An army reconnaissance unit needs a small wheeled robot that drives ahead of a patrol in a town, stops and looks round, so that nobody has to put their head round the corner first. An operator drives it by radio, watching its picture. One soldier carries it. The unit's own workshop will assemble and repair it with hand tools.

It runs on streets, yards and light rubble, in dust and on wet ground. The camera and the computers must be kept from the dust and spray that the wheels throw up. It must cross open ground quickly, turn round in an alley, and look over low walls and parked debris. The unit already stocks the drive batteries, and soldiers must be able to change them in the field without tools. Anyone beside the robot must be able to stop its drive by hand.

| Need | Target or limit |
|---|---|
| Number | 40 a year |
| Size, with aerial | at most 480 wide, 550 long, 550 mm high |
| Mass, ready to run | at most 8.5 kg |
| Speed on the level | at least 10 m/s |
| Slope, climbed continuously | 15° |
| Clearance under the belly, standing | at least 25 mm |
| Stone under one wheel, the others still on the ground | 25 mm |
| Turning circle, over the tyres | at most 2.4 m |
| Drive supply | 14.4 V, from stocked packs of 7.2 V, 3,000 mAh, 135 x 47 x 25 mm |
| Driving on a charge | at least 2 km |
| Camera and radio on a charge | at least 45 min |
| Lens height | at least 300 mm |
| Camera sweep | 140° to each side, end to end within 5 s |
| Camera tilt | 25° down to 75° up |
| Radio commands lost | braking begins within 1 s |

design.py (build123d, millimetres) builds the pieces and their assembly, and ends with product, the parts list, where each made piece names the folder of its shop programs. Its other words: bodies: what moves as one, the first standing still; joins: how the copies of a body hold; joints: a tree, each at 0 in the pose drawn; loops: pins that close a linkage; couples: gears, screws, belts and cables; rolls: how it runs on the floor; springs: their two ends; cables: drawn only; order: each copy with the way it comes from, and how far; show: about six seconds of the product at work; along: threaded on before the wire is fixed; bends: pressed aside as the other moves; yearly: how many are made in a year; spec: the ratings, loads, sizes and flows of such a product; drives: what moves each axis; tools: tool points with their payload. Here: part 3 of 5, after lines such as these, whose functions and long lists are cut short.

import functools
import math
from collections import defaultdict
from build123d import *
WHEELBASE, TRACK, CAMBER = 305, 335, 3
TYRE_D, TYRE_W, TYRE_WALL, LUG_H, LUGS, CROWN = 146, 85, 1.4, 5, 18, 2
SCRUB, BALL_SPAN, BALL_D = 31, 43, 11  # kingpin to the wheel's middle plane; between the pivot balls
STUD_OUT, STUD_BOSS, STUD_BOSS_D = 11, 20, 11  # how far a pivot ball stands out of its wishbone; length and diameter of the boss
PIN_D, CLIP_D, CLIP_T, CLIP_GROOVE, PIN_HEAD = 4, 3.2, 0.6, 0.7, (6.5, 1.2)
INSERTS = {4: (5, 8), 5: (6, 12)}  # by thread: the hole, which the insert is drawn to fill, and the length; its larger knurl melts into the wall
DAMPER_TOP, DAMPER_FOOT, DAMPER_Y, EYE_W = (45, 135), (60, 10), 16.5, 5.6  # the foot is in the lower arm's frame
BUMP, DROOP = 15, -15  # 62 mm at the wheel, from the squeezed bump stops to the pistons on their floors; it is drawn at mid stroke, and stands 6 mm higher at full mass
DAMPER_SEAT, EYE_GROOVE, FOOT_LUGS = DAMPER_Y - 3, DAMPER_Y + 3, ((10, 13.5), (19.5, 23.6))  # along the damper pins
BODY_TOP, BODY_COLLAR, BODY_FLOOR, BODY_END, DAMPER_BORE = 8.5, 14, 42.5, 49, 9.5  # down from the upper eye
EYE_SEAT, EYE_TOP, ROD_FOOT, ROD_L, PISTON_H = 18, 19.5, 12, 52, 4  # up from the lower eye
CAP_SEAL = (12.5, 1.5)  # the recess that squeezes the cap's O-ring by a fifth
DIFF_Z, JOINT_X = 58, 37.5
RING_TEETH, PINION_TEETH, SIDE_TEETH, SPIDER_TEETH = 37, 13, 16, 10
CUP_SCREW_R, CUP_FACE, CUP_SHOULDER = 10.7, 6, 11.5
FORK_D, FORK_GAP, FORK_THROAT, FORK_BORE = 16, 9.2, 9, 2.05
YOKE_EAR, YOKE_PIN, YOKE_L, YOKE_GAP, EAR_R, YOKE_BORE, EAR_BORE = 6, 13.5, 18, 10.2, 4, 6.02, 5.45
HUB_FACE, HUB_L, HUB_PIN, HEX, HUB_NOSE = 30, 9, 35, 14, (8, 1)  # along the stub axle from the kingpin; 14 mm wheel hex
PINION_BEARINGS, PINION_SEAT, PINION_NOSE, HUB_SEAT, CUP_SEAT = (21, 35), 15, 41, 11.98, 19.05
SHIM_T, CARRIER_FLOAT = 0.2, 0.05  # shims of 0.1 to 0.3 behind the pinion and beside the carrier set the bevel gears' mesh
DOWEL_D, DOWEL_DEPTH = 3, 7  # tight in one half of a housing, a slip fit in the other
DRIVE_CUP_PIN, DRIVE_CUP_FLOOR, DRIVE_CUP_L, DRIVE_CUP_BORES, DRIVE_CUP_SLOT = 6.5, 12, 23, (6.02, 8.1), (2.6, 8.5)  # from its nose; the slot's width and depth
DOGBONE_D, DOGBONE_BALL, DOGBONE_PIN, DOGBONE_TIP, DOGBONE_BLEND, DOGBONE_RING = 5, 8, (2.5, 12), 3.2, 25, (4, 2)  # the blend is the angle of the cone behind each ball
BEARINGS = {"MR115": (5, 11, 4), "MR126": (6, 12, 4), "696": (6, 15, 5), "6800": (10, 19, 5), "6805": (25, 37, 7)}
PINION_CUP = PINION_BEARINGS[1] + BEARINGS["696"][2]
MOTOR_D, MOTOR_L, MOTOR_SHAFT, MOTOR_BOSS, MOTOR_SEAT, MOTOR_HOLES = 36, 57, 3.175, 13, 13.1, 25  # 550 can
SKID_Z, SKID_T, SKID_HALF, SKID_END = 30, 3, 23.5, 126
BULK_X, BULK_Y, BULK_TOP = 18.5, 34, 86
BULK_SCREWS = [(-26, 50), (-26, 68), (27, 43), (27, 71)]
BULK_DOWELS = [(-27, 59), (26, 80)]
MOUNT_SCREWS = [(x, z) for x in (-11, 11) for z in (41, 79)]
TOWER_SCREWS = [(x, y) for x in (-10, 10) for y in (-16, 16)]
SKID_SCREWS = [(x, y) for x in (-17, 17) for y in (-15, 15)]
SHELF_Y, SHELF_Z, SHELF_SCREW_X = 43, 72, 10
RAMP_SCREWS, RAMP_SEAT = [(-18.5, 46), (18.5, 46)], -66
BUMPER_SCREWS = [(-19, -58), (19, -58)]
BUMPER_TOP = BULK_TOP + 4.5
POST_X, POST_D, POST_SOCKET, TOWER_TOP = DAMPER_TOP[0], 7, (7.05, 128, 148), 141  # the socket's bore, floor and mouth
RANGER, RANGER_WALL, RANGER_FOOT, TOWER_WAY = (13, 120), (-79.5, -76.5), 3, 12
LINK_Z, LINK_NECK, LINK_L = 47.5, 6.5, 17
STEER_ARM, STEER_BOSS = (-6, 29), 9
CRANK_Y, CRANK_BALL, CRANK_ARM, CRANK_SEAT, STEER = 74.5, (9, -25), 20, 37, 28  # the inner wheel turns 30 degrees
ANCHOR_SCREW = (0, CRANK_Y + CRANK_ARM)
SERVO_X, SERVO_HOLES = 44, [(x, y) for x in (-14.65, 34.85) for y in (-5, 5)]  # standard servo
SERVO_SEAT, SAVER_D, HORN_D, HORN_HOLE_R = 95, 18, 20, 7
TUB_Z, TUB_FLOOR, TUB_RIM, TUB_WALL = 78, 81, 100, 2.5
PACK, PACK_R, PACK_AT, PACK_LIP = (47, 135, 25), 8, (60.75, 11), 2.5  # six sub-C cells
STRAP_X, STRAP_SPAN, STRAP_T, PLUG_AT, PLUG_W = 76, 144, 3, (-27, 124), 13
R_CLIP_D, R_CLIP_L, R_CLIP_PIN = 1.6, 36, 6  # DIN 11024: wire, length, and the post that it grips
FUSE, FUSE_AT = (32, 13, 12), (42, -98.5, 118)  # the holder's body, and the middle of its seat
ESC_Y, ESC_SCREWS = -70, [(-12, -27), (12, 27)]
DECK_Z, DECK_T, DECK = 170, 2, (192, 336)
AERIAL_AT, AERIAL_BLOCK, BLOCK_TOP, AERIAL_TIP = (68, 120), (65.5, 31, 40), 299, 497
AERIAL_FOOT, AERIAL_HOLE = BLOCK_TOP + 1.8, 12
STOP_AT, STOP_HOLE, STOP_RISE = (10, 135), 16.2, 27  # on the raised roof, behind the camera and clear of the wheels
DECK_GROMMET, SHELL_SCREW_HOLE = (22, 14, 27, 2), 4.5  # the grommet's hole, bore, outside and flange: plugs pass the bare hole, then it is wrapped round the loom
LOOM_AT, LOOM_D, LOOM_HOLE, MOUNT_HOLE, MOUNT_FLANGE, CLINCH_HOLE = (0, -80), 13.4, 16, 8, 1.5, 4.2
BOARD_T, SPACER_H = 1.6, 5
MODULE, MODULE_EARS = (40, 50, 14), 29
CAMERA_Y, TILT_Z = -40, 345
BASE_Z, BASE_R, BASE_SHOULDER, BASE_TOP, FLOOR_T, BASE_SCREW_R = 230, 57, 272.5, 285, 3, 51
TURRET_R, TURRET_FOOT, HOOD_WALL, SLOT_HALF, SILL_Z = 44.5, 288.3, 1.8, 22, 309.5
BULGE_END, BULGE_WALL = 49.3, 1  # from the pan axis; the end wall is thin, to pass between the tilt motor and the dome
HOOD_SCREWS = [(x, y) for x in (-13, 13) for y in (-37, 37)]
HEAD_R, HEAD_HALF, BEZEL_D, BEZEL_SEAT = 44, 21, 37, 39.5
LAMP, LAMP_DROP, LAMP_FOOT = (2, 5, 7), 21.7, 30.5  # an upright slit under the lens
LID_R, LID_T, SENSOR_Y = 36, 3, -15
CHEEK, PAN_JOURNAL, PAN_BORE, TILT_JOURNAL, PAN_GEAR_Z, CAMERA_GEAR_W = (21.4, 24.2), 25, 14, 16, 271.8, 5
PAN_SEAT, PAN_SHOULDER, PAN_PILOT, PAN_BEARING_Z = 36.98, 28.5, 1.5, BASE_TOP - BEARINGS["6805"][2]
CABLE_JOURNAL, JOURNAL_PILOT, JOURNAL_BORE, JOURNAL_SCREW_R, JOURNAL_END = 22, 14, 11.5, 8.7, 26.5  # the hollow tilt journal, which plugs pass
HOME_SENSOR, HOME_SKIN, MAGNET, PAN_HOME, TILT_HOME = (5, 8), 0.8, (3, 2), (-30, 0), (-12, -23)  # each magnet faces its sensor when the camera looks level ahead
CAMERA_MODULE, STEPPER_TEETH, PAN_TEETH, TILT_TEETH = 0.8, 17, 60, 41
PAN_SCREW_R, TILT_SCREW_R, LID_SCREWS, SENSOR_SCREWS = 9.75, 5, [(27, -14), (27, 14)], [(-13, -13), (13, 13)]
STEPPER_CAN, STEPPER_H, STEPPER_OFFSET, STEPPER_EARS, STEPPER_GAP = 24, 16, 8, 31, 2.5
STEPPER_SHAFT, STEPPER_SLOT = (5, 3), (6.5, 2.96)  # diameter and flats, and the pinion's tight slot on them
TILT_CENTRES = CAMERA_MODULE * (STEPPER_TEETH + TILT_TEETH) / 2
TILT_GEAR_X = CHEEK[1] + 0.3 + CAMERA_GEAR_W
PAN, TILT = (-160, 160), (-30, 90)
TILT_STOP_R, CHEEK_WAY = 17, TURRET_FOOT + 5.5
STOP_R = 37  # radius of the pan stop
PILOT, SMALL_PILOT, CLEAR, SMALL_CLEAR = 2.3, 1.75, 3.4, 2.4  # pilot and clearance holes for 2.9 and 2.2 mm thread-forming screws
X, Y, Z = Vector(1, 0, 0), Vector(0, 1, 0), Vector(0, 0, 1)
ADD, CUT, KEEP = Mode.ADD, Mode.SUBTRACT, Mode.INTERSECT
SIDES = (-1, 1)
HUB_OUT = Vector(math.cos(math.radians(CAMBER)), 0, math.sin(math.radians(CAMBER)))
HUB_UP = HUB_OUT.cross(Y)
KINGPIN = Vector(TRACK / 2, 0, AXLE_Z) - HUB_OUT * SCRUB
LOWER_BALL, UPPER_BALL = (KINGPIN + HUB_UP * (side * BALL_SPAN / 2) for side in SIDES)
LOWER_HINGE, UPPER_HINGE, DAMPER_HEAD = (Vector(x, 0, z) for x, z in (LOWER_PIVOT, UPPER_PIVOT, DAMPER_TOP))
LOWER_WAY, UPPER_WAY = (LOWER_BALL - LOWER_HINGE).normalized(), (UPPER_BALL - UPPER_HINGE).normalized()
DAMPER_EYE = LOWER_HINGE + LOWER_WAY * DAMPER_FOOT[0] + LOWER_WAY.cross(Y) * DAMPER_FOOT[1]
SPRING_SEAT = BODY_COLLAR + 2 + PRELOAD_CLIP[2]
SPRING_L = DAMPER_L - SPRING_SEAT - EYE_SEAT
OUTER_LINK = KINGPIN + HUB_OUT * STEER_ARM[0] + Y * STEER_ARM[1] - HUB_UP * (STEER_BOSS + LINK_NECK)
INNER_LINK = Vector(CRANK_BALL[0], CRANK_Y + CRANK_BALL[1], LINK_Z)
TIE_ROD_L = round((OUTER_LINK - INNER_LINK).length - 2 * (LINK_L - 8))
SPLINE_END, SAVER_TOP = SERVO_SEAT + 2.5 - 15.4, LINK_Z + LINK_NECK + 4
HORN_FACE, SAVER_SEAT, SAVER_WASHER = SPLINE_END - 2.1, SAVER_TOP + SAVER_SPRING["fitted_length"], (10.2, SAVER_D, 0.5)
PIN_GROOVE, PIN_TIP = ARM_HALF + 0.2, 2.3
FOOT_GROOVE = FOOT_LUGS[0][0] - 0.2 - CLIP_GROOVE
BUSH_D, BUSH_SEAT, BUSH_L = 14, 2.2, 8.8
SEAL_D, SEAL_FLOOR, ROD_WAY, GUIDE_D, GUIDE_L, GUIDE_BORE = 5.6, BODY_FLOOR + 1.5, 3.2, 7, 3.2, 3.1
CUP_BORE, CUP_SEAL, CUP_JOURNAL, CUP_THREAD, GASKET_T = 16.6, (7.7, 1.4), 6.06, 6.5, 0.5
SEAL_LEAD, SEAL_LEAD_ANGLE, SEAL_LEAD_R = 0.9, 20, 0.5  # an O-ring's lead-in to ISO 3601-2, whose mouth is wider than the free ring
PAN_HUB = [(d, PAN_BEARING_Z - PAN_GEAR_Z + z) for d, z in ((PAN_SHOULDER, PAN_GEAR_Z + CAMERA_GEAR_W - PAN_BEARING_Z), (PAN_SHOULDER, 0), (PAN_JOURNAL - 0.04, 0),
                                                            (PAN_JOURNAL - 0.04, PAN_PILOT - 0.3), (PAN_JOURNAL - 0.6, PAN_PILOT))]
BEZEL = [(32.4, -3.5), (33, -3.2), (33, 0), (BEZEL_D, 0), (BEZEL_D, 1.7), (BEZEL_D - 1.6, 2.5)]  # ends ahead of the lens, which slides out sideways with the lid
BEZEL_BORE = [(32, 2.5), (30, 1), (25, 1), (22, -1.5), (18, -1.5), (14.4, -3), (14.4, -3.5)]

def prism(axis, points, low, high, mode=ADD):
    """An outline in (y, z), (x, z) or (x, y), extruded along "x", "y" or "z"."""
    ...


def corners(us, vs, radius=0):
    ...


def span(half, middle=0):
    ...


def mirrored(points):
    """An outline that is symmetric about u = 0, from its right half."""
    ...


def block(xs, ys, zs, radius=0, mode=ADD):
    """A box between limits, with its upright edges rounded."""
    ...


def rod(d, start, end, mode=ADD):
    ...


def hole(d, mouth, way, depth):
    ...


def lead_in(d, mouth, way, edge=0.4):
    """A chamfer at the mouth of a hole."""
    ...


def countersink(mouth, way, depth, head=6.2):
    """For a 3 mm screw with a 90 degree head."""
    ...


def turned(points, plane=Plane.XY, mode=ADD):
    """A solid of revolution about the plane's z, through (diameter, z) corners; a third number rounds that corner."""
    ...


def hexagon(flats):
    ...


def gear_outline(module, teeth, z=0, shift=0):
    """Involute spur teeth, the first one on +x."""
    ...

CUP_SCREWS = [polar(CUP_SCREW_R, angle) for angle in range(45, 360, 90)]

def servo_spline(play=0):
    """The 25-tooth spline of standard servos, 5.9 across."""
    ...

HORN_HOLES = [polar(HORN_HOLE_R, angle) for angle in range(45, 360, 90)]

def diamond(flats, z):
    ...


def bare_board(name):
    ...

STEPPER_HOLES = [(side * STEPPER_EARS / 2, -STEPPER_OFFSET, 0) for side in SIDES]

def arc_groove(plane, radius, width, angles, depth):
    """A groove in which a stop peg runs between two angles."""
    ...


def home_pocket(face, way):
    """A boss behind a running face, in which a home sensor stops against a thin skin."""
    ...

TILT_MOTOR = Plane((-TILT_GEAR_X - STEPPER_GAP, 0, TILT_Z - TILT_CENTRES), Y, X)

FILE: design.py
def make_turret_frame():
    """Floor, hollow pan journal and both cheeks"""
    neck = PAN_BEARING_Z + PAN_PILOT + 0.1  # short of the pan gear, whose screws clamp the bearing's inner ring
    with BuildPart() as frame:
        turned([(PAN_JOURNAL - 1, neck), (PAN_JOURNAL, neck + 0.5), (PAN_JOURNAL, BASE_TOP), (PAN_SHOULDER, BASE_TOP), (PAN_SHOULDER, BASE_TOP + 0.4),
                (2 * TURRET_R, BASE_TOP + 0.4), (2 * TURRET_R, TURRET_FOOT)])
        rod(3, (STOP_R, 0, BASE_TOP - 1.4), (STOP_R, 0, BASE_TOP + 1))
        for side in SIDES:
            prism("x", [(-34, TURRET_FOOT), (34, TURRET_FOOT), (34, TILT_Z + 34, 33.9), (-34, TILT_Z + 34, 33.9)], *sorted(side * x for x in CHEEK))
        for ear in STEPPER_HOLES:
            at = TILT_MOTOR.from_local_coords(ear)
            rod(6.5, at, (-CHEEK[1], at.Y, at.Z))
            hole(SMALL_PILOT, at, X, 7)
        hole(PAN_BORE, (0, 0, neck), Z, 15)
        hole(7, TILT_MOTOR.origin, X, 12)
        arc_groove(Plane((CHEEK[1], 0, TILT_Z), Y, X), TILT_STOP_R, 3.4, (-TILT[1], -TILT[0]), 3)
        home_pocket(Vector(CHEEK[0], TILT_HOME[0], TILT_Z + TILT_HOME[1]), X)
        hole(MAGNET[0] + 0.1, (*PAN_HOME, BASE_TOP + 0.4), Z, MAGNET[1])
        for side, journal in zip(SIDES, (TILT_JOURNAL, CABLE_JOURNAL)):
            hole(journal + 0.3, (side * CHEEK[0], 0, TILT_Z), X * side, 3)
            lead_in(journal + 0.3, (side * CHEEK[1], 0, TILT_Z), X * -side)
            hole(SMALL_PILOT, (side * PAN_SCREW_R, 0, neck), Z, 7)
        prism("x", corners(span(7), span(4, CHEEK_WAY), 2), *span(CHEEK[1]), CUT)  # ways for the leads and their plugs
        for x, y in HOOD_SCREWS:
            countersink((x, y, BASE_TOP + 0.4), Z, 3)
    return frame.part


def hood(side):
    """The front (-1) or rear (1) half of the yoke's cover, with the bulge over the tilt motor."""
    bulge_z = TILT_Z - TILT_CENTRES - STEPPER_OFFSET - 1

    def bullet(inset, end):
        radius = TURRET_R - inset
        with BuildPart() as body:
            with BuildSketch(Plane.YZ):
                with BuildLine():
                    Polyline((0, TILT_Z + radius), (0, TURRET_FOOT), (-side * radius, TURRET_FOOT), (-side * radius, TILT_Z))
                    RadiusArc((-side * radius, TILT_Z), (0, TILT_Z + radius), side * radius)
                make_face()
            revolve(axis=Axis.Z)
            with BuildSketch(Plane.YZ.offset(-30)):
                with Locations((0, bulge_z)):
                    SlotOverall(41 - 2 * inset, 32 - 2 * inset, rotation=90)
            extrude(amount=30 - end)
            fillet(body.faces().sort_by(Axis.X)[0].edges(), 4 - inset)
        return body.part

    outside, inside = bullet(0, BULGE_END), bullet(HOOD_WALL, BULGE_END - BULGE_WALL)
    with BuildPart() as cover:
        add(outside)
        add(inside, mode=CUT)
        block(span(CHEEK[0] - 0.3), (side * 31.5, side * 37.3), (SILL_Z - 2, SILL_Z))
        prism("z", mirrored([(CHEEK[0] - 0.3, side * 37), (12, side * 42), (0, side * 43.5)]), SILL_Z - 2, SILL_Z)
        prism("y", corners(span(SLOT_HALF), (SILL_Z, TILT_Z + 60), 4), -60, 60, CUT)
        for x, y in HOOD_SCREWS:
            rod(8.5, (x, y, TURRET_FOOT), (x, y, TURRET_FOOT + 12))
            hole(PILOT, (x, y, TURRET_FOOT), Z, 10)
        block(span(60), (0, side * 60), (BASE_TOP, TILT_Z + 60), mode=KEEP)
    return cover.part


def make_yoke_cover_front():
    return hood(-1)


def make_yoke_cover_rear():
    return hood(1)


def make_camera_head():
    """About the tilt axis x, looking along -y."""
    with BuildPart() as head:
        with Locations(Rot(0, 90, 0)):
            Sphere(HEAD_R)
        block(span(HEAD_HALF), span(50), span(50), mode=KEEP)
        with BuildPart(mode=CUT):
            with Locations(Rot(0, 90, 0)):
                Sphere(HEAD_R - 2)
            block((2 - HEAD_HALF, HEAD_HALF), span(50), span(50), mode=KEEP)
        rod(TILT_JOURNAL, (-HEAD_HALF, 0, 0), (7 - HEAD_HALF, 0, 0))
        for y, z in LID_SCREWS:
            rod(7, (-HEAD_HALF, y, z), (HEAD_HALF - LID_T, y, z))
            hole(PILOT, (HEAD_HALF - LID_T, y, z), -X, 11)
        rod(BEZEL_D - 1, (0, -BEZEL_SEAT, 0), (0, 2 - BEZEL_SEAT, 0))
        block(span(2.5), (-35.5, -33), (-LAMP_DROP - 4, -LAMP_DROP + 3.5))
        block(span(2.5), (-37.5, -33), (-LAMP_DROP, -LAMP_DROP + 3.5))
        hole(BEZEL_D + 0.2, (0, -BEZEL_SEAT, 0), -Y, 10)
        hole(BEZEL[1][0] + 0.1, (0, -BEZEL_SEAT, 0), Y, 8)
        block(span(LAMP[0] / 2 + 0.05), (-HEAD_R, -LAMP_FOOT), span(LAMP[1] / 2 + 0.05, -LAMP_DROP), mode=CUT)
        for y in span(TILT_SCREW_R):
            hole(SMALL_PILOT, (-HEAD_HALF, 0, y), X, 7)
    return head.part


def make_head_lid():
    """Closes the head's side, and carries the camera module"""
    inner = HEAD_HALF - LID_T
    with BuildPart() as lid:
        rod(2 * LID_R, (inner, 0, 0), (HEAD_HALF, 0, 0))
        block((-16, inner), (SENSOR_Y + 3, SENSOR_Y + 6), span(16))
        hole(14, (0, SENSOR_Y + 3, 0), Y, 3)
        for x, z in SENSOR_SCREWS:
            rod(5, (x, SENSOR_Y, z), (x, SENSOR_Y + 3, z))
            hole(SMALL_PILOT, (x, SENSOR_Y, z), Y, 6)
        for z in span(JOURNAL_SCREW_R):
            rod(5.5, (inner - 5, 0, z), (inner, 0, z))
            hole(SMALL_PILOT, (HEAD_HALF, 0, z), -X, LID_T + 5)
        hole(JOURNAL_PILOT + 0.3, (inner, 0, 0), X, LID_T)
        hole(MAGNET[0] + 0.1, (HEAD_HALF, *TILT_HOME), -X, MAGNET[1])
        for y, z in LID_SCREWS:
            countersink((HEAD_HALF, y, z), -X, LID_T)
    return lid.part


def make_tilt_journal():
    """Screwed to the head's lid; its peg runs in the cheek's slot, and stops the tilt"""
    pilot, flange = HEAD_HALF - 2, CHEEK[1] + 0.3
    with BuildPart() as journal:
        turned([(JOURNAL_PILOT - 0.6, pilot), (JOURNAL_PILOT, pilot + 0.3), (JOURNAL_PILOT, HEAD_HALF), (CABLE_JOURNAL, HEAD_HALF), (CABLE_JOURNAL, flange),
                (CABLE_JOURNAL + 6, flange), (CABLE_JOURNAL + 6, JOURNAL_END)])
        block((0, TILT_STOP_R + 3), span(4), (flange, JOURNAL_END), 2.5)
        rod(3, (TILT_STOP_R, 0, CHEEK[0] + 0.4), (TILT_STOP_R, 0, flange))
        Hole(JOURNAL_BORE / 2)
        with PolarLocations(JOURNAL_SCREW_R, 2, start_angle=90):
            Hole(SMALL_CLEAR / 2)
    return journal.part


def make_lens_bezel():
    with BuildPart() as bezel:
        turned(BEZEL)
        turned(BEZEL_BORE, mode=CUT)
    return bezel.part


def make_pan_gear():
    with BuildPart() as gear:
        extrude(gear_outline(CAMERA_MODULE, PAN_TEETH), CAMERA_GEAR_W, dir=Z)
        turned(PAN_HUB)
        Hole(PAN_BORE / 2)
        with PolarLocations(PAN_SCREW_R, 2):
            Hole(SMALL_CLEAR / 2)
    return gear.part


def make_tilt_gear():
    with BuildPart() as gear:
        extrude(gear_outline(CAMERA_MODULE, TILT_TEETH), CAMERA_GEAR_W, dir=Z)
        rod(TILT_JOURNAL, (0, 0, CAMERA_GEAR_W), (0, 0, TILT_GEAR_X - HEAD_HALF))
        with PolarLocations(TILT_SCREW_R, 2):
            Hole(SMALL_CLEAR / 2)
    return gear.part


def make_stepper_pinion():
    with BuildPart() as pinion:
        extrude(gear_outline(CAMERA_MODULE, STEPPER_TEETH), CAMERA_GEAR_W, dir=Z)
        with BuildSketch():
            SlotOverall(*STEPPER_SLOT)
        extrude(amount=CAMERA_GEAR_W, mode=CUT)
    return pinion.part


# ================================================================ Bought parts

def tapping_screw(d, length):
    with BuildPart() as screw:
        turned([(0.2 * d, -length), (d, 0.8 * d - length), (d, 0), (1.9 * d, 0), (1.9 * d, 0.48 * d), (1.24 * d, 0.83 * d)])
        for arm in ((0.45 * d, 0.1 * d), (0.1 * d, 0.45 * d)):
            block(span(arm[0]), span(arm[1]), (0.4 * d, d), mode=CUT)
    return screw.part


def countersunk_screw(length):
    with BuildPart() as screw:
        turned([(0.6, -length), (3, 2.4 - length), (3, -1.6), (6, -0.1), (6, 0)])
        prism("z", hexagon(2), -1.2, 0, CUT)
    return screw.part


def cap_screw(d, length):
    with BuildPart() as screw:
        head = {2: 3.8, 3: 5.5}[d]
        turned([(0.76 * d, -length), (d, 0.12 * d - length), (d, 0), (head, 0), (head, 0.9 * d), (head - 0.2 * d, d)])
        prism("z", hexagon(d - 0.5), 0.45 * d, d, CUT)
    return screw.part


def button_screw(d, length):
    head, height, key = {3: (5.7, 1.65, 2), 4: (7.6, 2.2, 2.5)}[d]
    with BuildPart() as screw:
        turned([(0.76 * d, -length), (d, 0.12 * d - length), (d, 0), (head, 0), (head, 0.15 * height), (0.91 * head, 0.4 * height), (key + 0.8, height)])
        prism("z", hexagon(key), 0.2 * d, height, CUT)
    return screw.part


def make_set_screw():
    with BuildPart() as screw:
        turned([(2.3, -4), (3, -3.64), (3, 0)])
        prism("z", hexagon(1.5), -1.5, 0, CUT)
    return screw.part


def make_flat_screw():
    with BuildPart() as screw:
        turned([(2.4, -8), (3, -7.7), (3, -1.86), (6.72, 0)])
        prism("z", hexagon(2), -1.3, 0, CUT)
    return screw.part


def make_clinch_nut():
    with BuildPart() as nut:
        turned([(CLINCH_HOLE, -0.9), (CLINCH_HOLE, 0), (6.3, 0), (6.3, 1.5)])
        Hole(1.5)
    return nut.part


def spring_pin(length):
    with BuildPart() as pin:
        turned([(1.6, -length), (2, 0.45 - length), (2, -0.45), (1.6, 0)])
        Hole(0.6)
        block(span(0.12), (-2, 0), (-length, 0), mode=CUT)
    return pin.part


def make_r_clip():
    """The straight leg lies on x, through the post at the origin."""
    grip = (R_CLIP_PIN + R_CLIP_D) / 2 + 0.05
    loop, bend, y = 2.4 * R_CLIP_D, 2 * R_CLIP_D, 3.2 * R_CLIP_D
    x = math.sqrt((grip + bend) ** 2 - y ** 2)
    back = -x - math.sqrt((bend + loop) ** 2 - (y - loop) ** 2)
    f, g = loop / (loop + bend), grip / (grip + bend)
    tip = R_CLIP_L + back - loop - R_CLIP_D / 2
    with BuildPart() as clip:
        with BuildLine() as wire:
            Line((tip, 0), (back, 0))
            a = TangentArc((back, 0), (back + f * (-x - back), loop + f * (y - loop)), tangent=(-1, 0))
            b = TangentArc(a @ 1, (-g * x, g * y), tangent=a % 1)
            c = TangentArc(b @ 1, (g * x, g * y), tangent=b % 1)
            TangentArc(c @ 1, (x + 0.77 * bend, y - 0.64 * bend), tangent=c % 1)
        with BuildSketch(Plane((tip, 0, 0), z_dir=(-1, 0, 0))):
            Circle(R_CLIP_D / 2)
        sweep(path=wire.line)
        chamfer(clip.faces().filter_by(Plane.YZ).sort_by(Axis.X)[-1].edges(), 0.2 * R_CLIP_D)
    return clip.part


def make_cable_tie():
    """Drawn closed round a bundle along y, with its tail cut off."""
    r = LOOM_D / 2
    with BuildPart() as tie:
        block(span(2.5, -r - 0.5), span(2.35), (-r - 3.6, -r), 1)
        prism("y", [(-r - 1, -r - 1), (r + 1, -r - 1, r + 0.9), (r + 1, r + 1, r + 0.9), (-r - 1, r + 1, r + 0.9)], *span(1.25))
        prism("y", [(-r, -r), (r, -r, r - 0.1), (r, r, r - 0.1), (-r, r, r - 0.1)], *span(1.25), CUT)
    return tie.part


def make_insert(size):
    d, length = INSERTS[size]
    with BuildPart() as bush:
        rod(d, (0, 0, 0), (0, 0, -length))
        Hole(size / 2)
    return bush.part


def make_lock_nut():
    with BuildPart() as nut:
        prism("z", hexagon(8), 0, 4.7)
        turned([(7.5, 4.7), (6.4, 6.2)])
        Hole(2.5)
    return nut.part


def ring(bore, outside, height):
    with BuildPart() as part:
        rod(outside, (0, 0, 0), (0, 0, height))
        Hole(bore / 2)
    return part.part


def dowel(d, length):
    with BuildPart() as pin:
        turned([(0.8 * d, 0), (d, 0.1 * d), (d, length - 0.1 * d), (0.8 * d, length)])
    return pin.part


def o_ring(bore, cord):
    with BuildPart() as seal:
        Torus((bore + cord) / 2, cord / 2)
    return seal.part


def make_e_clip():
    with BuildPart() as clip:
        add(ring(CLIP_D, 7, CLIP_T))
        prism("z", [(0, -1.3), (1.2, -1.3), (4, -2.2), (4, 2.2), (1.2, 1.3), (0, 1.3)], 0, CLIP_T, CUT)
    return clip.part


def grommet(hole_d, bore, outside, flange):
    with BuildPart() as rubber:
        edge = 0.4 * flange
        turned([(outside, -flange, edge), (outside, 0, edge), (hole_d, 0), (hole_d, DECK_T), (outside, DECK_T, edge), (outside, DECK_T + flange, edge)])
        Hole(bore / 2)
    return rubber.part

def make_deck_grommet():
    with BuildPart() as rubber:
        add(grommet(*DECK_GROMMET))
        block(span(0.1), (-DECK_GROMMET[2], 0), span(6), mode=CUT)
    return rubber.part


def bearing_ring(size, outer):
    bore, outside, width = BEARINGS[size]
    race = bore + 0.32 * (outside - bore)
    with BuildPart() as part:
        if outer:
            turned([(outside - 0.4, 0), (outside, 0.2), (outside, width - 0.2), (outside - 0.4, width)])
            turned([(outside - 1.8, 0), (outside - 1.8, 0.3), (race + 0.1, 0.3), (race + 0.1, width - 0.3), (outside - 1.8, width - 0.3), (outside - 1.8, width)], mode=CUT)
        else:
            add(ring(bore, race, width))
    return part.part


def make_link_socket():
    """The ball's middle at the origin, the shank toward +x."""
    with BuildPart() as socket:
        rod(10.4, (0, 0, -1.5), (0, 0, 1.5))
        turned([(3, 4), (6.4, 7.5), (6.4, LINK_L)], Plane.YZ)
        Sphere(3.55, mode=CUT)
        hole(4, (LINK_L, 0, 0), -X, 9.5)
    return socket.part


def make_link_ball():
    with BuildPart() as ball:
        Sphere(3.5)
        turned([(5.5, -LINK_NECK), (5.5, 1 - LINK_NECK), (3.9, 2 - LINK_NECK), (3.9, 0)])
        Hole(1.5)
    return ball.part


def make_motor():
    with BuildPart() as motor:
        turned([(MOTOR_BOSS, -MOTOR_L - 3), (MOTOR_BOSS, -MOTOR_L), (MOTOR_D - 1, -MOTOR_L), (MOTOR_D - 1, 7 - MOTOR_L), (MOTOR_D, 7 - MOTOR_L), (MOTOR_D, 0, 0.9), (MOTOR_BOSS, 0), (MOTOR_BOSS, 4.5)])
        hole(MOTOR_SHAFT + 0.04, (0, 0, 4.5), -Z, 12)
        for side in SIDES:
            hole(3, (side * MOTOR_HOLES / 2, 0, 0), -Z, 6)
            block(span(0.25, side * 12), span(1.8), (-MOTOR_L - 6, -MOTOR_L))
            block(span(6), span(2, side * MOTOR_D / 2), (-18, -8), mode=CUT)  # fan windows
    return motor.part


def make_motor_shaft():
    with BuildPart() as shaft:
        turned([(MOTOR_SHAFT, -7.4), (MOTOR_SHAFT, 16.8), (MOTOR_SHAFT - 0.4, 17)])
        block((MOTOR_SHAFT / 2 - 0.3, 3), span(2), (5.5, 17), mode=CUT)
    return shaft.part


def make_servo():
    """The output on z, the long end toward -x, the ears' underside on z = 0."""
    with BuildPart() as case:
        block((-30.3, 10.1), span(10), (-26.7, 10), 1)
        block((-37.35, 17.15), span(10), (0, 2.5), 1.6)
        rod(13, (0, 0, 10), (0, 0, 11.6))
        hole(6.3, (0, 0, 11.6), -Z, 2)
        for x, y in SERVO_HOLES:
            hole(3.6, (-x, y, 0), Z, 2.5)
    return case.part


def make_servo_output():
    with BuildPart() as output:
        rod(5.9, (0, 0, 9.6), (0, 0, 11.8))
        prism("z", [(-x, y) for x, y in reversed(servo_spline())], 11.8, 15.4)
        hole(3, (0, 0, 15.4), -Z, 4.8)
    return output.part


def make_servo_horn():
    with BuildPart() as horn:
        turned([(HORN_D, HORN_FACE), (HORN_D, HORN_FACE + 2.4), (9, HORN_FACE + 2.4), (9, SPLINE_END + 3.2)])
        prism("z", servo_spline(0.02), SPLINE_END, SPLINE_END + 4, CUT)
        hole(3.2, (0, 0, HORN_FACE), Z, 3)
        for x, y in HORN_HOLES:
            hole(3, (x, y, HORN_FACE), Z, 3)
    return horn.part


def make_stepper():
    with BuildPart() as motor:
        rod(STEPPER_CAN, (0, -STEPPER_OFFSET, -STEPPER_H), (0, -STEPPER_OFFSET, 0))
        block(span(STEPPER_EARS / 2 + 3), span(3, -STEPPER_OFFSET), (-0.8, 0), 2.9)
        block(span(6), (-STEPPER_OFFSET - 14.5, -STEPPER_OFFSET), (1 - STEPPER_H, -1.5), 1)
        rod(8, (0, 0, 0), (0, 0, 1.5))
        hole(STEPPER_SHAFT[0] + 0.1, (0, 0, 1.5), -Z, 7)
        for at in STEPPER_HOLES:
            hole(2.6, at, -Z, 1)
    return motor.part


def make_stepper_shaft():
    with BuildPart() as shaft:
        rod(STEPPER_SHAFT[0], (0, 0, -5.4), (0, 0, 8))
        for side in SIDES:
            block(span(3), (side * STEPPER_SHAFT[1] / 2, side * 3), (STEPPER_GAP, 8), mode=CUT)
    return shaft.part


def make_battery_pack():
    with BuildPart() as pack:
        prism("y", corners(span(PACK[0] / 2), (0, PACK[2]), PACK_R), *span(PACK[1] / 2))
    return pack.part


def make_battery_plug():
    with BuildPart() as plug:
        prism("y", diamond(PLUG_W, 0), -12, 18)
    return plug.part


def make_fuse_holder():
    length, width, height = FUSE
    with BuildPart() as holder:
        block(span(length / 2), span(width / 2), (0, height), 1.5)
        block(span(11.5), span(4.5), (height, height + 10), 1.5)  # the cap over the fuse
    return holder.part


def make_speed_controller():
    with BuildPart() as case:
        block(span(22), span(22), (0, 16), 3)
        for x in range(-15, 16, 5):
            block(span(0.8, x), span(15), (16, 27))
        for x, y in ESC_SCREWS:
            block(span(4.5, x), span(6, y * 0.93), (0, 2.5), 3)
            hole(CLEAR, (x, y, 0), Z, 3)
    return case.part


def cased(size):
    with BuildPart() as case:
        block(span(size[0] / 2), span(size[1] / 2), (0, size[2]), 2)
    return case.part


def make_module():
    with BuildPart() as case:
        add(cased(MODULE))
        block(span(6), span(MODULE_EARS + 4), (0, 2), 3)
        with Locations((0, -MODULE_EARS), (0, MODULE_EARS)):
            Hole(CLEAR / 2)
    return case.part


def make_computer():
    with BuildPart() as computer:
        add(bare_board("Computer"))
        block((-22, 14), span(18), (BOARD_T, 6))
        for x in range(-20, 13, 4):
            block(span(0.6, x), span(18), (6, 16))
        block((28, 50), (-24, -8), (BOARD_T, 15))
        block((34, 50), (-2, 13), (BOARD_T, 16))
        block((-38, 10), (-34, -29), (BOARD_T, 10))
    return computer.part


def make_ranger():
    with BuildPart() as ranger:
        turned([(16, -20), (16, 0), (18, 0), (18, 3, 0.6)])
        hole(13, (0, 0, 3), -Z, 0.5)
    return ranger.part


def make_toggle_switch():
    with BuildPart() as switch:
        block(span(6.6), span(3.95), (-9.7, 0))
        rod(6, (0, 0, 0), (0, 0, 9))
        hole(4.42, (0, 0, 9), -Z, 4.3)
        for x in (-4.7, 0):
            block(span(0.4, x), span(1), (-13.9, -9.7))
    return switch.part


def make_toggle_lever():
    with BuildPart() as lever:
        Sphere(2.16)
        turned([(1.9, 0), (2.6, 11.5, 1.2)])
    return lever.part


def make_charging_socket():
    with BuildPart() as socket:
        turned([(6.5, -13), (6.5, -8), (8, -8), (8, 0), (10, 0), (10, 2)])
        hole(5.7, (0, 0, 2), -Z, 10)
        rod(2, (0, 0, -8), (0, 0, 1))
    return socket.part


def make_cable_gland():
    with BuildPart() as gland:
        turned([(8, -6), (8, 5), (11, 5), (11, 13, 2)])
        for zs in ((0, 3), (5, 10)):
            prism("z", hexagon(11.2), *zs)
        Hole(2.55)
    return gland.part


def make_stop_body():
    with BuildPart() as body:
        turned([(16, -9.5), (16, 0), (20, 0), (20, 5, 1.2)])
        hole(13.4, (0, 0, 5), -Z, 5)
    return body.part


def make_stop_head():
    with BuildPart() as head:
        turned([(13.1, 4.2), (13.1, STOP_RISE - 14), (30, STOP_RISE - 14, 1.5), (30, STOP_RISE, 7)])
    return head.part


def make_stop_nut():
    with BuildPart() as nut:
        rod(20, (0, 0, -6), (0, 0, -2))
        Hole(8)
        with PolarLocations(10, 12):
            Hole(1)
    return nut.part


def make_stop_contacts():
    with BuildPart() as contacts:
        block(span(10), span(10), (-15.5, -9.5), 2)
        block(span(8.65), span(8.9), (-28, -15.5))
        for side in SIDES:
            block(span(1.4, -4.4), span(0.25, side * 6.65), (-34, -28))
    return contacts.part


def plain_nut(d, flats, height):
    with BuildPart() as nut:
        prism("z", hexagon(flats), 0, height)
        Hole(d / 2)
    return nut.part


def make_aerial_socket():
    with BuildPart() as socket:
        prism("z", hexagon(8), -2, 0)
        turned([(4, -11), (4, 0), (6.35, 0), (6.35, 10)])
    return socket.part


def make_aerial():
    with BuildPart() as aerial:
        turned([(9.5, AERIAL_FOOT), (9.5, 310), (8.6, 310), (8.6, 311), (9.8, 311), (9.8, 324.5), (9, 324.5), (9, 325.5), (10.2, 325.5), (12.4, 345, 60), (12.4, 419, 60),
                (6.6, 448, 60), (5.6, AERIAL_TIP, 1.6)])
        hole(6.35, (0, 0, AERIAL_FOOT), Z, 6.5)
        hole(3, (-6, 0, 318), X, 1.6)  # the knuckle's rivet
        hole(3, (6, 0, 318), -X, 1.6)
    return aerial.part


def make_camera_module():
    with BuildPart() as module:
        block(span(16), span(16), (0, BOARD_T), 1.5)
        block(span(8.5), span(8.5), (BOARD_T, 7), 1)
        turned([(12, 7), (12, 16), (14, 16), (14, 20.5)])
        turned([(0, 19.4), (9, 19.8), (11, 20.5)], mode=CUT)
        with Locations(*SENSOR_SCREWS):
            Hole(SMALL_CLEAR / 2)
    return module.part


def make_lamp():
    with BuildPart() as lamp:
        block(span(LAMP[0] / 2), span(LAMP[1] / 2), (0, LAMP[2]))
        for y in span(1.25):
            block(span(0.25), span(0.25, y), (-4, 0))
    return lamp.part


def make_magnet():
    d, height = MAGNET
    with BuildPart() as magnet:
        turned([(d - 0.3, 0), (d, 0.15), (d, height - 0.15), (d - 0.3, height)])
    return magnet.part


# ================================================================ The copies: where each lies, what carries it, and when it goes in

PLACES, BODIES = defaultdict(list), {"frame": []}
JOINS, JOINTS, LOOPS, COUPLES, SPRINGS, BENDS, TYRES = [], [], [], [], [], [], []


def numbers(vector):
    return [round(v, 4) for v in Vector(vector)]


def lying(origin, z_dir=Z, x_dir=None):
    z_dir = Vector(z_dir).normalized()
    x_dir = Vector(x_dir) if x_dir else (X if abs(z_dir.X) < 0.9 else Y)
    return Location(Plane(origin, x_dir - z_dir * x_dir.dot(z_dir), z_dir))


def pointing(origin, x_dir, y_dir):
    return lying(origin, x_dir.cross(y_dir), x_dir)


def put(piece, place, body="frame"):
    """Places one more copy of a piece, and gives its name."""
    PLACES[piece].append(place)
    name = f"{piece}-{len(PLACES[piece])}"
    BODIES.setdefault(body, []).append(name)
    return name


def step(copies, way=None, travel=0, **more):
    copies = [copies] if isinstance(copies, str) else list(copies)
    return {"put": copies, **({"from": numbers(way), "travel": travel} if way else {}), **more}


def unit(name, steps, way, travel):
    """Built aside, then brought in as one."""
    return [{"group": name, "steps": steps}, step("@" + name, way, travel)]


def join(a, b, how):
    JOINS.append([a, b, how])


def screws(piece, heads, way, travel, body="frame"):
    """Screws, nuts or washers that bear at the given points and look along way. Every machine thread without a lock nut gets thread locker."""
    return step([put(piece, lying(at, way), body) for at in heads], way, travel)


def cross_pin(length, middle, way, through, body):
    pin = put(f"Spring pin 2x{length}", lying(Vector(middle) + way * (length / 2), way), body)
    join(pin, through, "press")
    return step(pin, way, length + 2)


def insert(size, mouth, way, host, body="frame"):
    copy = put(f"Insert M{size}", lying(mouth, way), body)
    join(copy, host, "press")  # knurled, and melted in with a hot tip
    return step(copy, way, INSERTS[size][1] + 2)


def dowels(length, ends, way, host, body="frame"):
    """Pins that reach from the given ends along way, pressed into their host."""
    pins = [put(f"Pin {DOWEL_D}x{length}", lying(at, way), body) for at in ends]
    for pin in pins:
        join(pin, host, "press")
    return step(pins, way, length + 2)


def drive_cup(nose, way, shaft):
    """Pinned on a shaft's end, with the rubber ring that keeps the centre shaft midway in its float."""
    cup, cushion = put("Drive cup", lying(nose, way), "drive line"), put("Cup ring", lying(Vector(nose) + way * (DRIVE_CUP_FLOOR + DOGBONE_RING[1] / 2), way), "drive line")
    return [step(cup, way, 14), cross_pin(10, Vector(nose) + way * DRIVE_CUP_PIN, X, shaft, "drive line"), step(cushion, way, 13)]


def snap_in(piece, underside, sheet):
    """A rubber grommet, pushed into its hole from above."""
    copy = put(piece, lying(underside))
    join(copy, sheet, "snap")
    return step(copy, Z, 6)


def bearing(size, face, way, shaft, turning, fixed="frame", housing=None):
    """Both rings of a ball bearing, from one face along way; pressed on the shaft and into the housing where these are given."""
    inner, outer = put(f"Bearing {size} inner", lying(face, way), turning), put(f"Bearing {size} outer", lying(face, way), fixed)
    for race, seat in ((inner, shaft), (outer, housing)):
        if seat:
            join(race, seat, "press")  # a transition fit that a thumb pushes home; shoulders carry the thrust
    return [inner, outer]


def joint(name, kind, on, at, axis, moves=None, **more):
    JOINTS.append({"name": name, "type": kind, "on": on, "moves": moves or name, "at": numbers(at), "axis": numbers(axis), **more})


def loop(a, b, at, axis, **more):
    LOOPS.append({"between": [a, b], "at": numbers(at), "axis": numbers(axis), **more})


def mesh(follows, drive, ratio, follower, driver):
    COUPLES.append({"follows": follows, "drive": drive, "ratio": ratio, "between": [follower, driver]})


def axle_frame(end, side=1):
    """Points and directions of an axle (end -1 is the front), or of its corner on that side, in the vehicle."""
    way = lambda *v: (lambda u: Vector(-end * side * u.X, -end * u.Y, u.Z))(Vector(*v))
    return (lambda *p: way(*p) + Y * (end * WHEELBASE / 2)), way


def damper(name, top, foot, across, arm):
    """Filled with 200 cSt silicone oil, under a cushion of air; piston and eye are set on the rod with thread locker."""
    up = (top - foot).normalized()
    upper, lower = (lying(eye, up, across.cross(up)) for eye in (top, foot))
    case, ram = f"{name} body", f"{name} rod"
    body, cap = put("Damper body", upper, case), put("Damper cap", upper, case)
    seal = put("Damper seal", upper * Pos(0, 0, -(SEAL_FLOOR + BODY_END - GUIDE_L) / 2), case)
    cap_seal = put("Cap seal", upper * Pos(0, 0, CAP_SEAL[1] / 2 - BODY_COLLAR), case)
    guide = put("Rod guide", upper * Pos(0, 0, -BODY_END), case)
    spring = put("Damper spring", lower * Pos(0, 0, EYE_SEAT), case)
    eye, bar = put("Damper eye", lower, ram), put("Damper rod", lower * Pos(0, 0, ROD_FOOT + ROD_L), ram)
    piston = put("Damper piston", lower * Pos(0, 0, ROD_FOOT + ROD_L - PISTON_H), ram)
    bump_stop, clip = put("Bump stop", lower * Pos(0, 0, EYE_TOP), ram), put("Preload clip", upper * Pos(0, 0, -SPRING_SEAT), case)
    join(guide, body, "press")
    join(clip, body, "snap")
    BENDS.append([bump_stop, body])
    joint(f"{name} swing", "hinge", "frame", top, across, case)
    joint(f"{name} stroke", "slide", case, foot, up, ram)
    loop(ram, arm, foot, across)
    SPRINGS.append({"copy": spring, "from": [ram, numbers(foot + up * EYE_SEAT)], "to": [case, numbers(foot + up * (EYE_SEAT + SPRING_L))]})
    steps = [step(body), step(seal, -up, 8), step(guide, -up, 6), *unit(f"{name} piston", [step(bar), step(piston, up, 6)], up, 64),
             step(cap_seal, up, 8), step(cap, up, 8), step(clip, -across, 14), step(bump_stop, -up, 12), step(spring, -up, 58), step(eye, -up, 12)]
    return unit(name, steps, -up, 110)


def universal_joint(name, at, yoke_way, pin_way, thin_way, shaft, yoke_body, floating=None):
    """Yoke, bushes, block and two pins; the thin pin passes through the thick one and locks it, and is pressed until it is flush with the ears."""
    yoke = put("Yoke", lying(at, yoke_way, pin_way.cross(yoke_way)), yoke_body)
    middle, pin = put("Joint block", lying(at, pin_way, thin_way), name), put("Joint pin", lying(at, pin_way, thin_way), name)
    bushes = [step(put("Joint bush", lying(at, pin_way * k), body), path=[numbers(pin_way * (-k * 4)), numbers(yoke_way * -12)]) for k, body in zip(SIDES, (floating or name, name))]
    thin = put("Pin 2x16", lying(at - thin_way * (FORK_D / 2), thin_way), name)
    join(thin, middle, "press")
    steps = [step(yoke), *bushes, step(middle, -yoke_way, 12), step(pin, pin_way, 17), step(shaft, -yoke_way, 14), step(thin, thin_way, FORK_D + 2)]
    return yoke, steps


def corner(end, side, side_gear, output):
    """Wishbones, dampers, half shaft, knuckle and wheel. Gives the steps for the axle module, and those that fit the wheel."""
    at, way = axle_frame(end, side)
    name = f"{'front' if end < 0 else 'rear'} {'right' if way(X).X > 0 else 'left'}"
    lower, upper, knuckle, wheel = (f"{name} {part}" for part in ("lower arm", "upper arm", "knuckle", "wheel"))
    out, up, back, centre = way(HUB_OUT), way(HUB_UP), way(Y), at(KINGPIN)
    lifts = way(X).cross(Z)

    def clipped_pin(piece, middle, groove, comes):
        pin = put(piece, lying(at(middle), back))
        clips = [put("E-clip", lying(at(middle + Y * (k * (groove + 0.05))), back * k, -comes)) for k in SIDES]
        return [step(pin, -back, 2 * (groove + PIN_TIP) + 2), step(clips, comes, 9)]

    def wishbone(piece, body, hinge, along, ball, comes):
        arm = put(piece, pointing(at(hinge), way(along), -lifts), body)
        fitting = [step(arm), insert(5, at(ball) - out * STUD_OUT, out, arm, body)]
        return [*unit(body, fitting, comes, 45), *clipped_pin("Hinge pin", hinge, PIN_GROOVE, way(X))]

    joint(lower, "hinge", "frame", at(LOWER_HINGE), lifts, range=[DROOP, BUMP], lifted=True)
    joint(upper, "hinge", "frame", at(UPPER_HINGE), lifts)
    joint(knuckle, "ball", lower, at(LOWER_BALL), up)
    loop(upper, knuckle, at(UPPER_BALL), up, type="ball")
    joint(wheel, "hinge", knuckle, centre, out * way(X).X)

    inner_at = at(JOINT_X, 0, DIFF_Z)
    run = (centre - inner_at).normalized()
    inner, shaft, sleeve, outer, floating = (f"{name} {part}" for part in ("inner joint", "half shaft", "shaft sleeve", "outer joint", "floating bush"))
    joint(inner, "hinge", output, inner_at, Z)
    joint(shaft, "hinge", inner, inner_at, back)
    joint(sleeve, "slide", shaft, (inner_at + centre) / 2, run)
    joint(outer, "hinge", sleeve, centre, back)
    joint(floating, "slide", outer, centre - up * YOKE_EAR, up)
    loop(outer, wheel, centre + up * YOKE_EAR, up)
    loop(floating, wheel, centre - up * YOKE_EAR, up)
    yoke, building = universal_joint(inner, inner_at, way(-X), Z, back, put("Half shaft", lying(inner_at, run, back.cross(run)), shaft), output)
    steps = [*unit(shaft, building, way(X), 14), cross_pin(16, at(JOINT_X - YOKE_PIN, 0, DIFF_Z), -back, side_gear, output)]

    steps += wishbone("Upper wishbone", upper, UPPER_HINGE, UPPER_WAY, UPPER_BALL, way(X))
    for k, which in zip(SIDES, ("outer", "inner")):
        steps += damper(f"{name} {which} damper", at(DAMPER_HEAD + Y * (k * DAMPER_Y)), at(DAMPER_EYE + Y * (k * DAMPER_Y)), back, lower)
    steps += clipped_pin("Tower pin", DAMPER_HEAD, EYE_GROOVE, Z)
    steps += wishbone("Lower wishbone", lower, LOWER_HINGE, LOWER_WAY, LOWER_BALL, -Z)
    for k in SIDES:
        steps += [step(put("Foot pin", lying(at(DAMPER_EYE), back * k), lower), back * k, 20),
                  step(put("E-clip", lying(at(DAMPER_EYE + Y * (k * (FOOT_GROOVE + 0.05))), back * k, way(-X)), lower), way(X), 9)]

    carrier, stub = put("Knuckle", pointing(centre, out, back), knuckle), put("Stub axle", lying(centre, out, back), wheel)
    near, far = (bearing("MR126", centre + out * x, out, stub, wheel, knuckle, carrier) for x in (YOKE_L, HUB_FACE - 4))
    yoke, building = universal_joint(outer, centre, out, up, back, put("Shaft sleeve", lying(centre, -run, back.cross(run)), sleeve), wheel, floating)
    building += [step(stub, out, 11), cross_pin(16, centre + out * YOKE_PIN, back, stub, wheel)]
    hub = put("Hex hub", pointing(centre + out * HUB_FACE, back.cross(out), back), wheel)
    bushes = [put("Pivot bush", lying(at(ball) + out * BUSH_SEAT, out), knuckle) for ball in (LOWER_BALL, UPPER_BALL)]
    for bush in bushes:
        join(bush, carrier, "glue")
    # A tube through the empty outer seat backs the inner bearing's ring while the axle goes in; the outer bearing follows, pushed on both of its rings.
    steps += unit(knuckle, [step(carrier), step(bushes, out, 11), step(near, -out, 28), *unit(sleeve, building, -out, 56), step(far, out, 27),
                            step(hub, out, 22), cross_pin(14, centre + out * HUB_PIN, back, stub, wheel)], run, 52)
    steps.append(step([put("Pivot ball", lying(at(ball), out), arm) for ball, arm in ((LOWER_BALL, lower), (UPPER_BALL, upper))], out, 41))
    caps = [put("Pivot cap", lying(at(ball), out), knuckle) for ball in (LOWER_BALL, UPPER_BALL)]
    for cap, bush in zip(caps, bushes):
        join(cap, bush, "glue")  # thread locker, which a key breaks; each cap is set until its ball has no shake and still swings
    steps.append(step(caps, out, 10))

    middle = centre + out * SCRUB
    rim = put("Rim", pointing(middle, back.cross(out), back), wheel)
    foam = put("Foam insert", lying(middle, out), wheel)
    tyre = put("Tyre", lying(middle, out * -way(X).X, Z), wheel)
    join(tyre, rim, "glue")
    TYRES.append([wheel, tyre])
    mounting = unit(wheel, [step(rim), step(foam, out, TYRE_W), step(tyre, out, TYRE_W + 5)], out, 65)
    seat = centre + out * (HUB_FACE + HUB_L + 3.5)
    return name, steps, [*mounting, screws("Washer M5", [seat], out, 10, wheel), screws("Lock nut M5", [seat + out], out, 10, wheel)]


def differential(end, name):
    """Gives the steps, and each side's gear with the body that it belongs to."""
    at, way = axle_frame(end)
    centre, right, back, body = at(0, 0, DIFF_Z), way(X), way(Y), f"{name} differential"
    joint(body, "hinge", "frame", centre, X)
    cup, crown = put("Differential cup", lying(centre, right, Z), body), put("Ring gear", lying(centre, -right, back), body)
    gasket = put("Cup gasket", lying(centre - right * CUP_FACE, -right, back), body)
    seals = {side: put("Output seal", lying(centre + right * (side * (CUP_FACE + SEAL_LEAD + CUP_SEAL[1] / 2)), right), body) for side in SIDES}
    outputs = {side: f"{name} {'right' if side * right.X > 0 else 'left'} output" for side in SIDES}
    gears = {side: put("Side gear", lying(centre, right * side, back), outputs[side]) for side in SIDES}
    spiders = [put("Spider gear", lying(centre, Z * k, back), f"{name} spider {n}") for n, k in ((1, 1), (2, -1))]
    for side in SIDES:
        joint(outputs[side], "hinge", body, centre + right * (side * CUP_SHOULDER), X)
    for n, k in ((1, 1), (2, -1)):
        joint(f"{name} spider {n}", "hinge", body, centre + Z * (6 * k), Z * k)
        mesh(f"{name} spider {n}", outputs[1], -right.X * SIDE_TEETH / SPIDER_TEETH, spiders[n - 1], gears[1])
    mesh(outputs[-1], f"{name} spider 1", right.X * SPIDER_TEETH / SIDE_TEETH, gears[-1], spiders[0])
    pin = put("Pin 2.5x24", lying(centre - Z * 12), body)
    join(pin, cup, "press")
    steps = [step(cup), step(seals[1], -right, 16), step(gears[1], -right, 36), step(spiders, -right, 14), step(pin, Z, 27),
             *unit(f"{name} ring gear", [step(crown), step(gasket, right, 9), step(seals[-1], right, 5), step(gears[-1], right, 26)], -right, 8),
             screws("Cap screw M2x8", [centre - right * (CUP_FACE + 2.4) + back * y + Z * z for y, z in CUP_SCREWS], -right, 12, body)]
    for side, shaft in ((1, cup), (-1, crown)):
        out = right * side
        steps += [screws("Carrier shim", [centre + out * (CUP_SHOULDER - SHIM_T)], out, 19, body), step(bearing("6800", centre + out * CUP_SHOULDER, out, shaft, body), out, 19)]
    return steps, crown, {side: (gears[side], outputs[side]) for side in SIDES}


def ball_link(name, piece, length, ends):
    """A rod with a ball link on each end; ends are (middle of the ball, the way its neck points, the body it is screwed to)."""
    (a, _, first), (b, _, second) = ends
    run = (b - a).normalized()
    bar = put(piece, lying((a + b) / 2 + run * (length / 2), run), name)
    steps = [step(bar)]
    for (middle, neck, body), inward in zip(ends, (run, -run)):
        steps.append(step(put("Thin nut M4", lying(middle + inward * LINK_L, inward, Z.cross(inward)), name), -inward, 12))
        steps.append(step([put("Ball link socket", pointing(middle, inward, Z.cross(inward).normalized()), name), put("Ball link ball", lying(middle, -neck), body)], -inward, 11))
    joint(name, "ball", first, a, run)
    loop(name, second, b, run, type="ball")
    return steps


def axle(end):
    """Gives the steps that build and fit the axle module, those for its skid and bumper, and those for its wheels."""
    at, way = axle_frame(end)
    name, right, back = "front" if end < 0 else "rear", way(X), way(Y)
    place = lying(at(0, 0, 0), Z, right)
    building, crown, outputs = differential(end, name)
    pinion = put("Bevel pinion", lying(at(0, 0, DIFF_Z), back, right), "drive line")
    mesh(f"{name} differential", "drive", PINION_TEETH / RING_TEETH, crown, pinion)
    on_pinion = [screws("Pinion shim", [at(0, PINION_BEARINGS[0] - SHIM_T, DIFF_Z)], back, 33, "drive line"),
                 *[step(bearing("696", at(0, y, DIFF_Z), back, None, "drive line"), back, 33) for y in PINION_BEARINGS], *drive_cup(at(0, PINION_CUP, DIFF_Z), back, pinion)]
    half = put("Bulkhead right", place)
    steps = [step(half), dowels(12, [at(6, y, z) for y, z in BULK_DOWELS], -right, half),
             *unit(f"{name} pinion", [step(pinion), *on_pinion], -right, 30), *unit(f"{name} differential", building, -right, 32),
             step(put("Bulkhead left", place), -right, 32), screws("Screw 2.9x16", [at(-6, y, z) for y, z in BULK_SCREWS], -right, 36),
             step(put("Damper tower", place), Z, 10), screws("Screw 2.9x13", [at(x, y, BULK_TOP + 4) for x, y in TOWER_SCREWS], Z, 15),
             step([put("Body post", lying(at(x, 0, 0))) for x in span(POST_X)], Z, 22)]

    holder = "bellcrank" if end < 0 else "frame"
    crank = put("Bellcrank" if end < 0 else "Toe link anchor", place * Pos(0, CRANK_Y, 0), holder)
    linkage, outer_screws, wheels = [step(crank)], [], []
    for side in SIDES:
        side_name, fitting, mounting = corner(end, side, *outputs[side])
        steps, wheels = steps + fitting, wheels + mounting
        near, toward = axle_frame(end, side)
        knuckle, up = f"{side_name} knuckle", toward(HUB_UP)
        link = ball_link(f"{side_name} link", "Tie rod", TIE_ROD_L, [(near(INNER_LINK), -Z, holder), (near(OUTER_LINK), up, knuckle)])
        linkage += [*unit(f"{side_name} link", link, Z, 8), screws("Button screw M3x10", [near(INNER_LINK.X, INNER_LINK.Y, CRANK_SEAT + 0.2)], -Z, 12, holder)]
        outer_screws.append(screws("Button screw M3x25", [near(OUTER_LINK) + up * (LINK_NECK + 2 * STEER_BOSS)], up, 27, knuckle))
    steps += [step(put("Bumper mount", place), -back, 10), screws("Screw 2.9x13", [at(x, -BULK_Y - 4, z) for x, z in MOUNT_SCREWS], -back, 15)]
    fitting = [*unit(f"{name} axle", steps, -back, 30), screws("Screw 2.9x13", [at(x, SHELF_Y, TUB_FLOOR) for x in span(SHELF_SCREW_X)], Z, 15)]

    if end < 0:
        joint("bellcrank", "hinge", "frame", at(0, CRANK_Y, CRANK_SEAT + 3), Z)
        ball = at(0, CRANK_Y + CRANK_ARM, LINK_Z)
        link = ball_link("drag link", "Drag rod", 25, [(ball + X * SERVO_X, Z, "servo saver"), (ball, -Z, holder)])
        linkage += [*unit("drag link", link, Z, 8), screws("Button screw M3x10", [Vector(ball.X, ball.Y, CRANK_SEAT + 0.2)], -Z, 12, holder)]
        outer_screws.append(screws("Button screw M3x10", [Vector(SERVO_X, ball.Y, SAVER_TOP)], Z, 12, "servo saver"))
    under = [step(put("Skid plate", place)), step(put("Crank post", place * Pos(0, CRANK_Y, 0)), Z, 3), screws("Countersunk screw M3x8", [at(0, CRANK_Y, SKID_Z)], -Z, 10),
             *unit(f"{name} linkage", linkage, Z, 18)]
    if end > 0:
        under.append(screws("Countersunk screw 3x12", [at(*ANCHOR_SCREW, SKID_Z)], -Z, 14))
    closing = [*unit(f"{name} skid", under, -Z, 62), screws("Countersunk screw 3x12", [at(x, y, SKID_Z) for x, y in SKID_SCREWS], -Z, 14),
               screws("Screw 2.9x13", [at(x, RAMP_SEAT, z) for x, z in RAMP_SCREWS], -back, 18), *outer_screws, step(put("Bumper", place), Z, 10)]
    if end > 0:
        closing.append(screws("Screw 2.9x13", [at(x, y, BUMPER_TOP) for x, y in BUMPER_SCREWS], Z, 15))
    else:
        closing += [step(put("Ranger bracket", place), Z, 10), screws("Screw 2.9x16", [at(x, y, BUMPER_TOP + RANGER_FOOT) for x, y in BUMPER_SCREWS], Z, 18),
                    screws("Ultrasonic ranger", [at(x, RANGER_WALL[0], RANGER[1]) for x in span(RANGER[0])], -back, 22),
                    screws("Ranger nut", [at(x, RANGER_WALL[1], RANGER[1]) for x in span(RANGER[0])], back, 19)]
    return fitting, closing, wheels
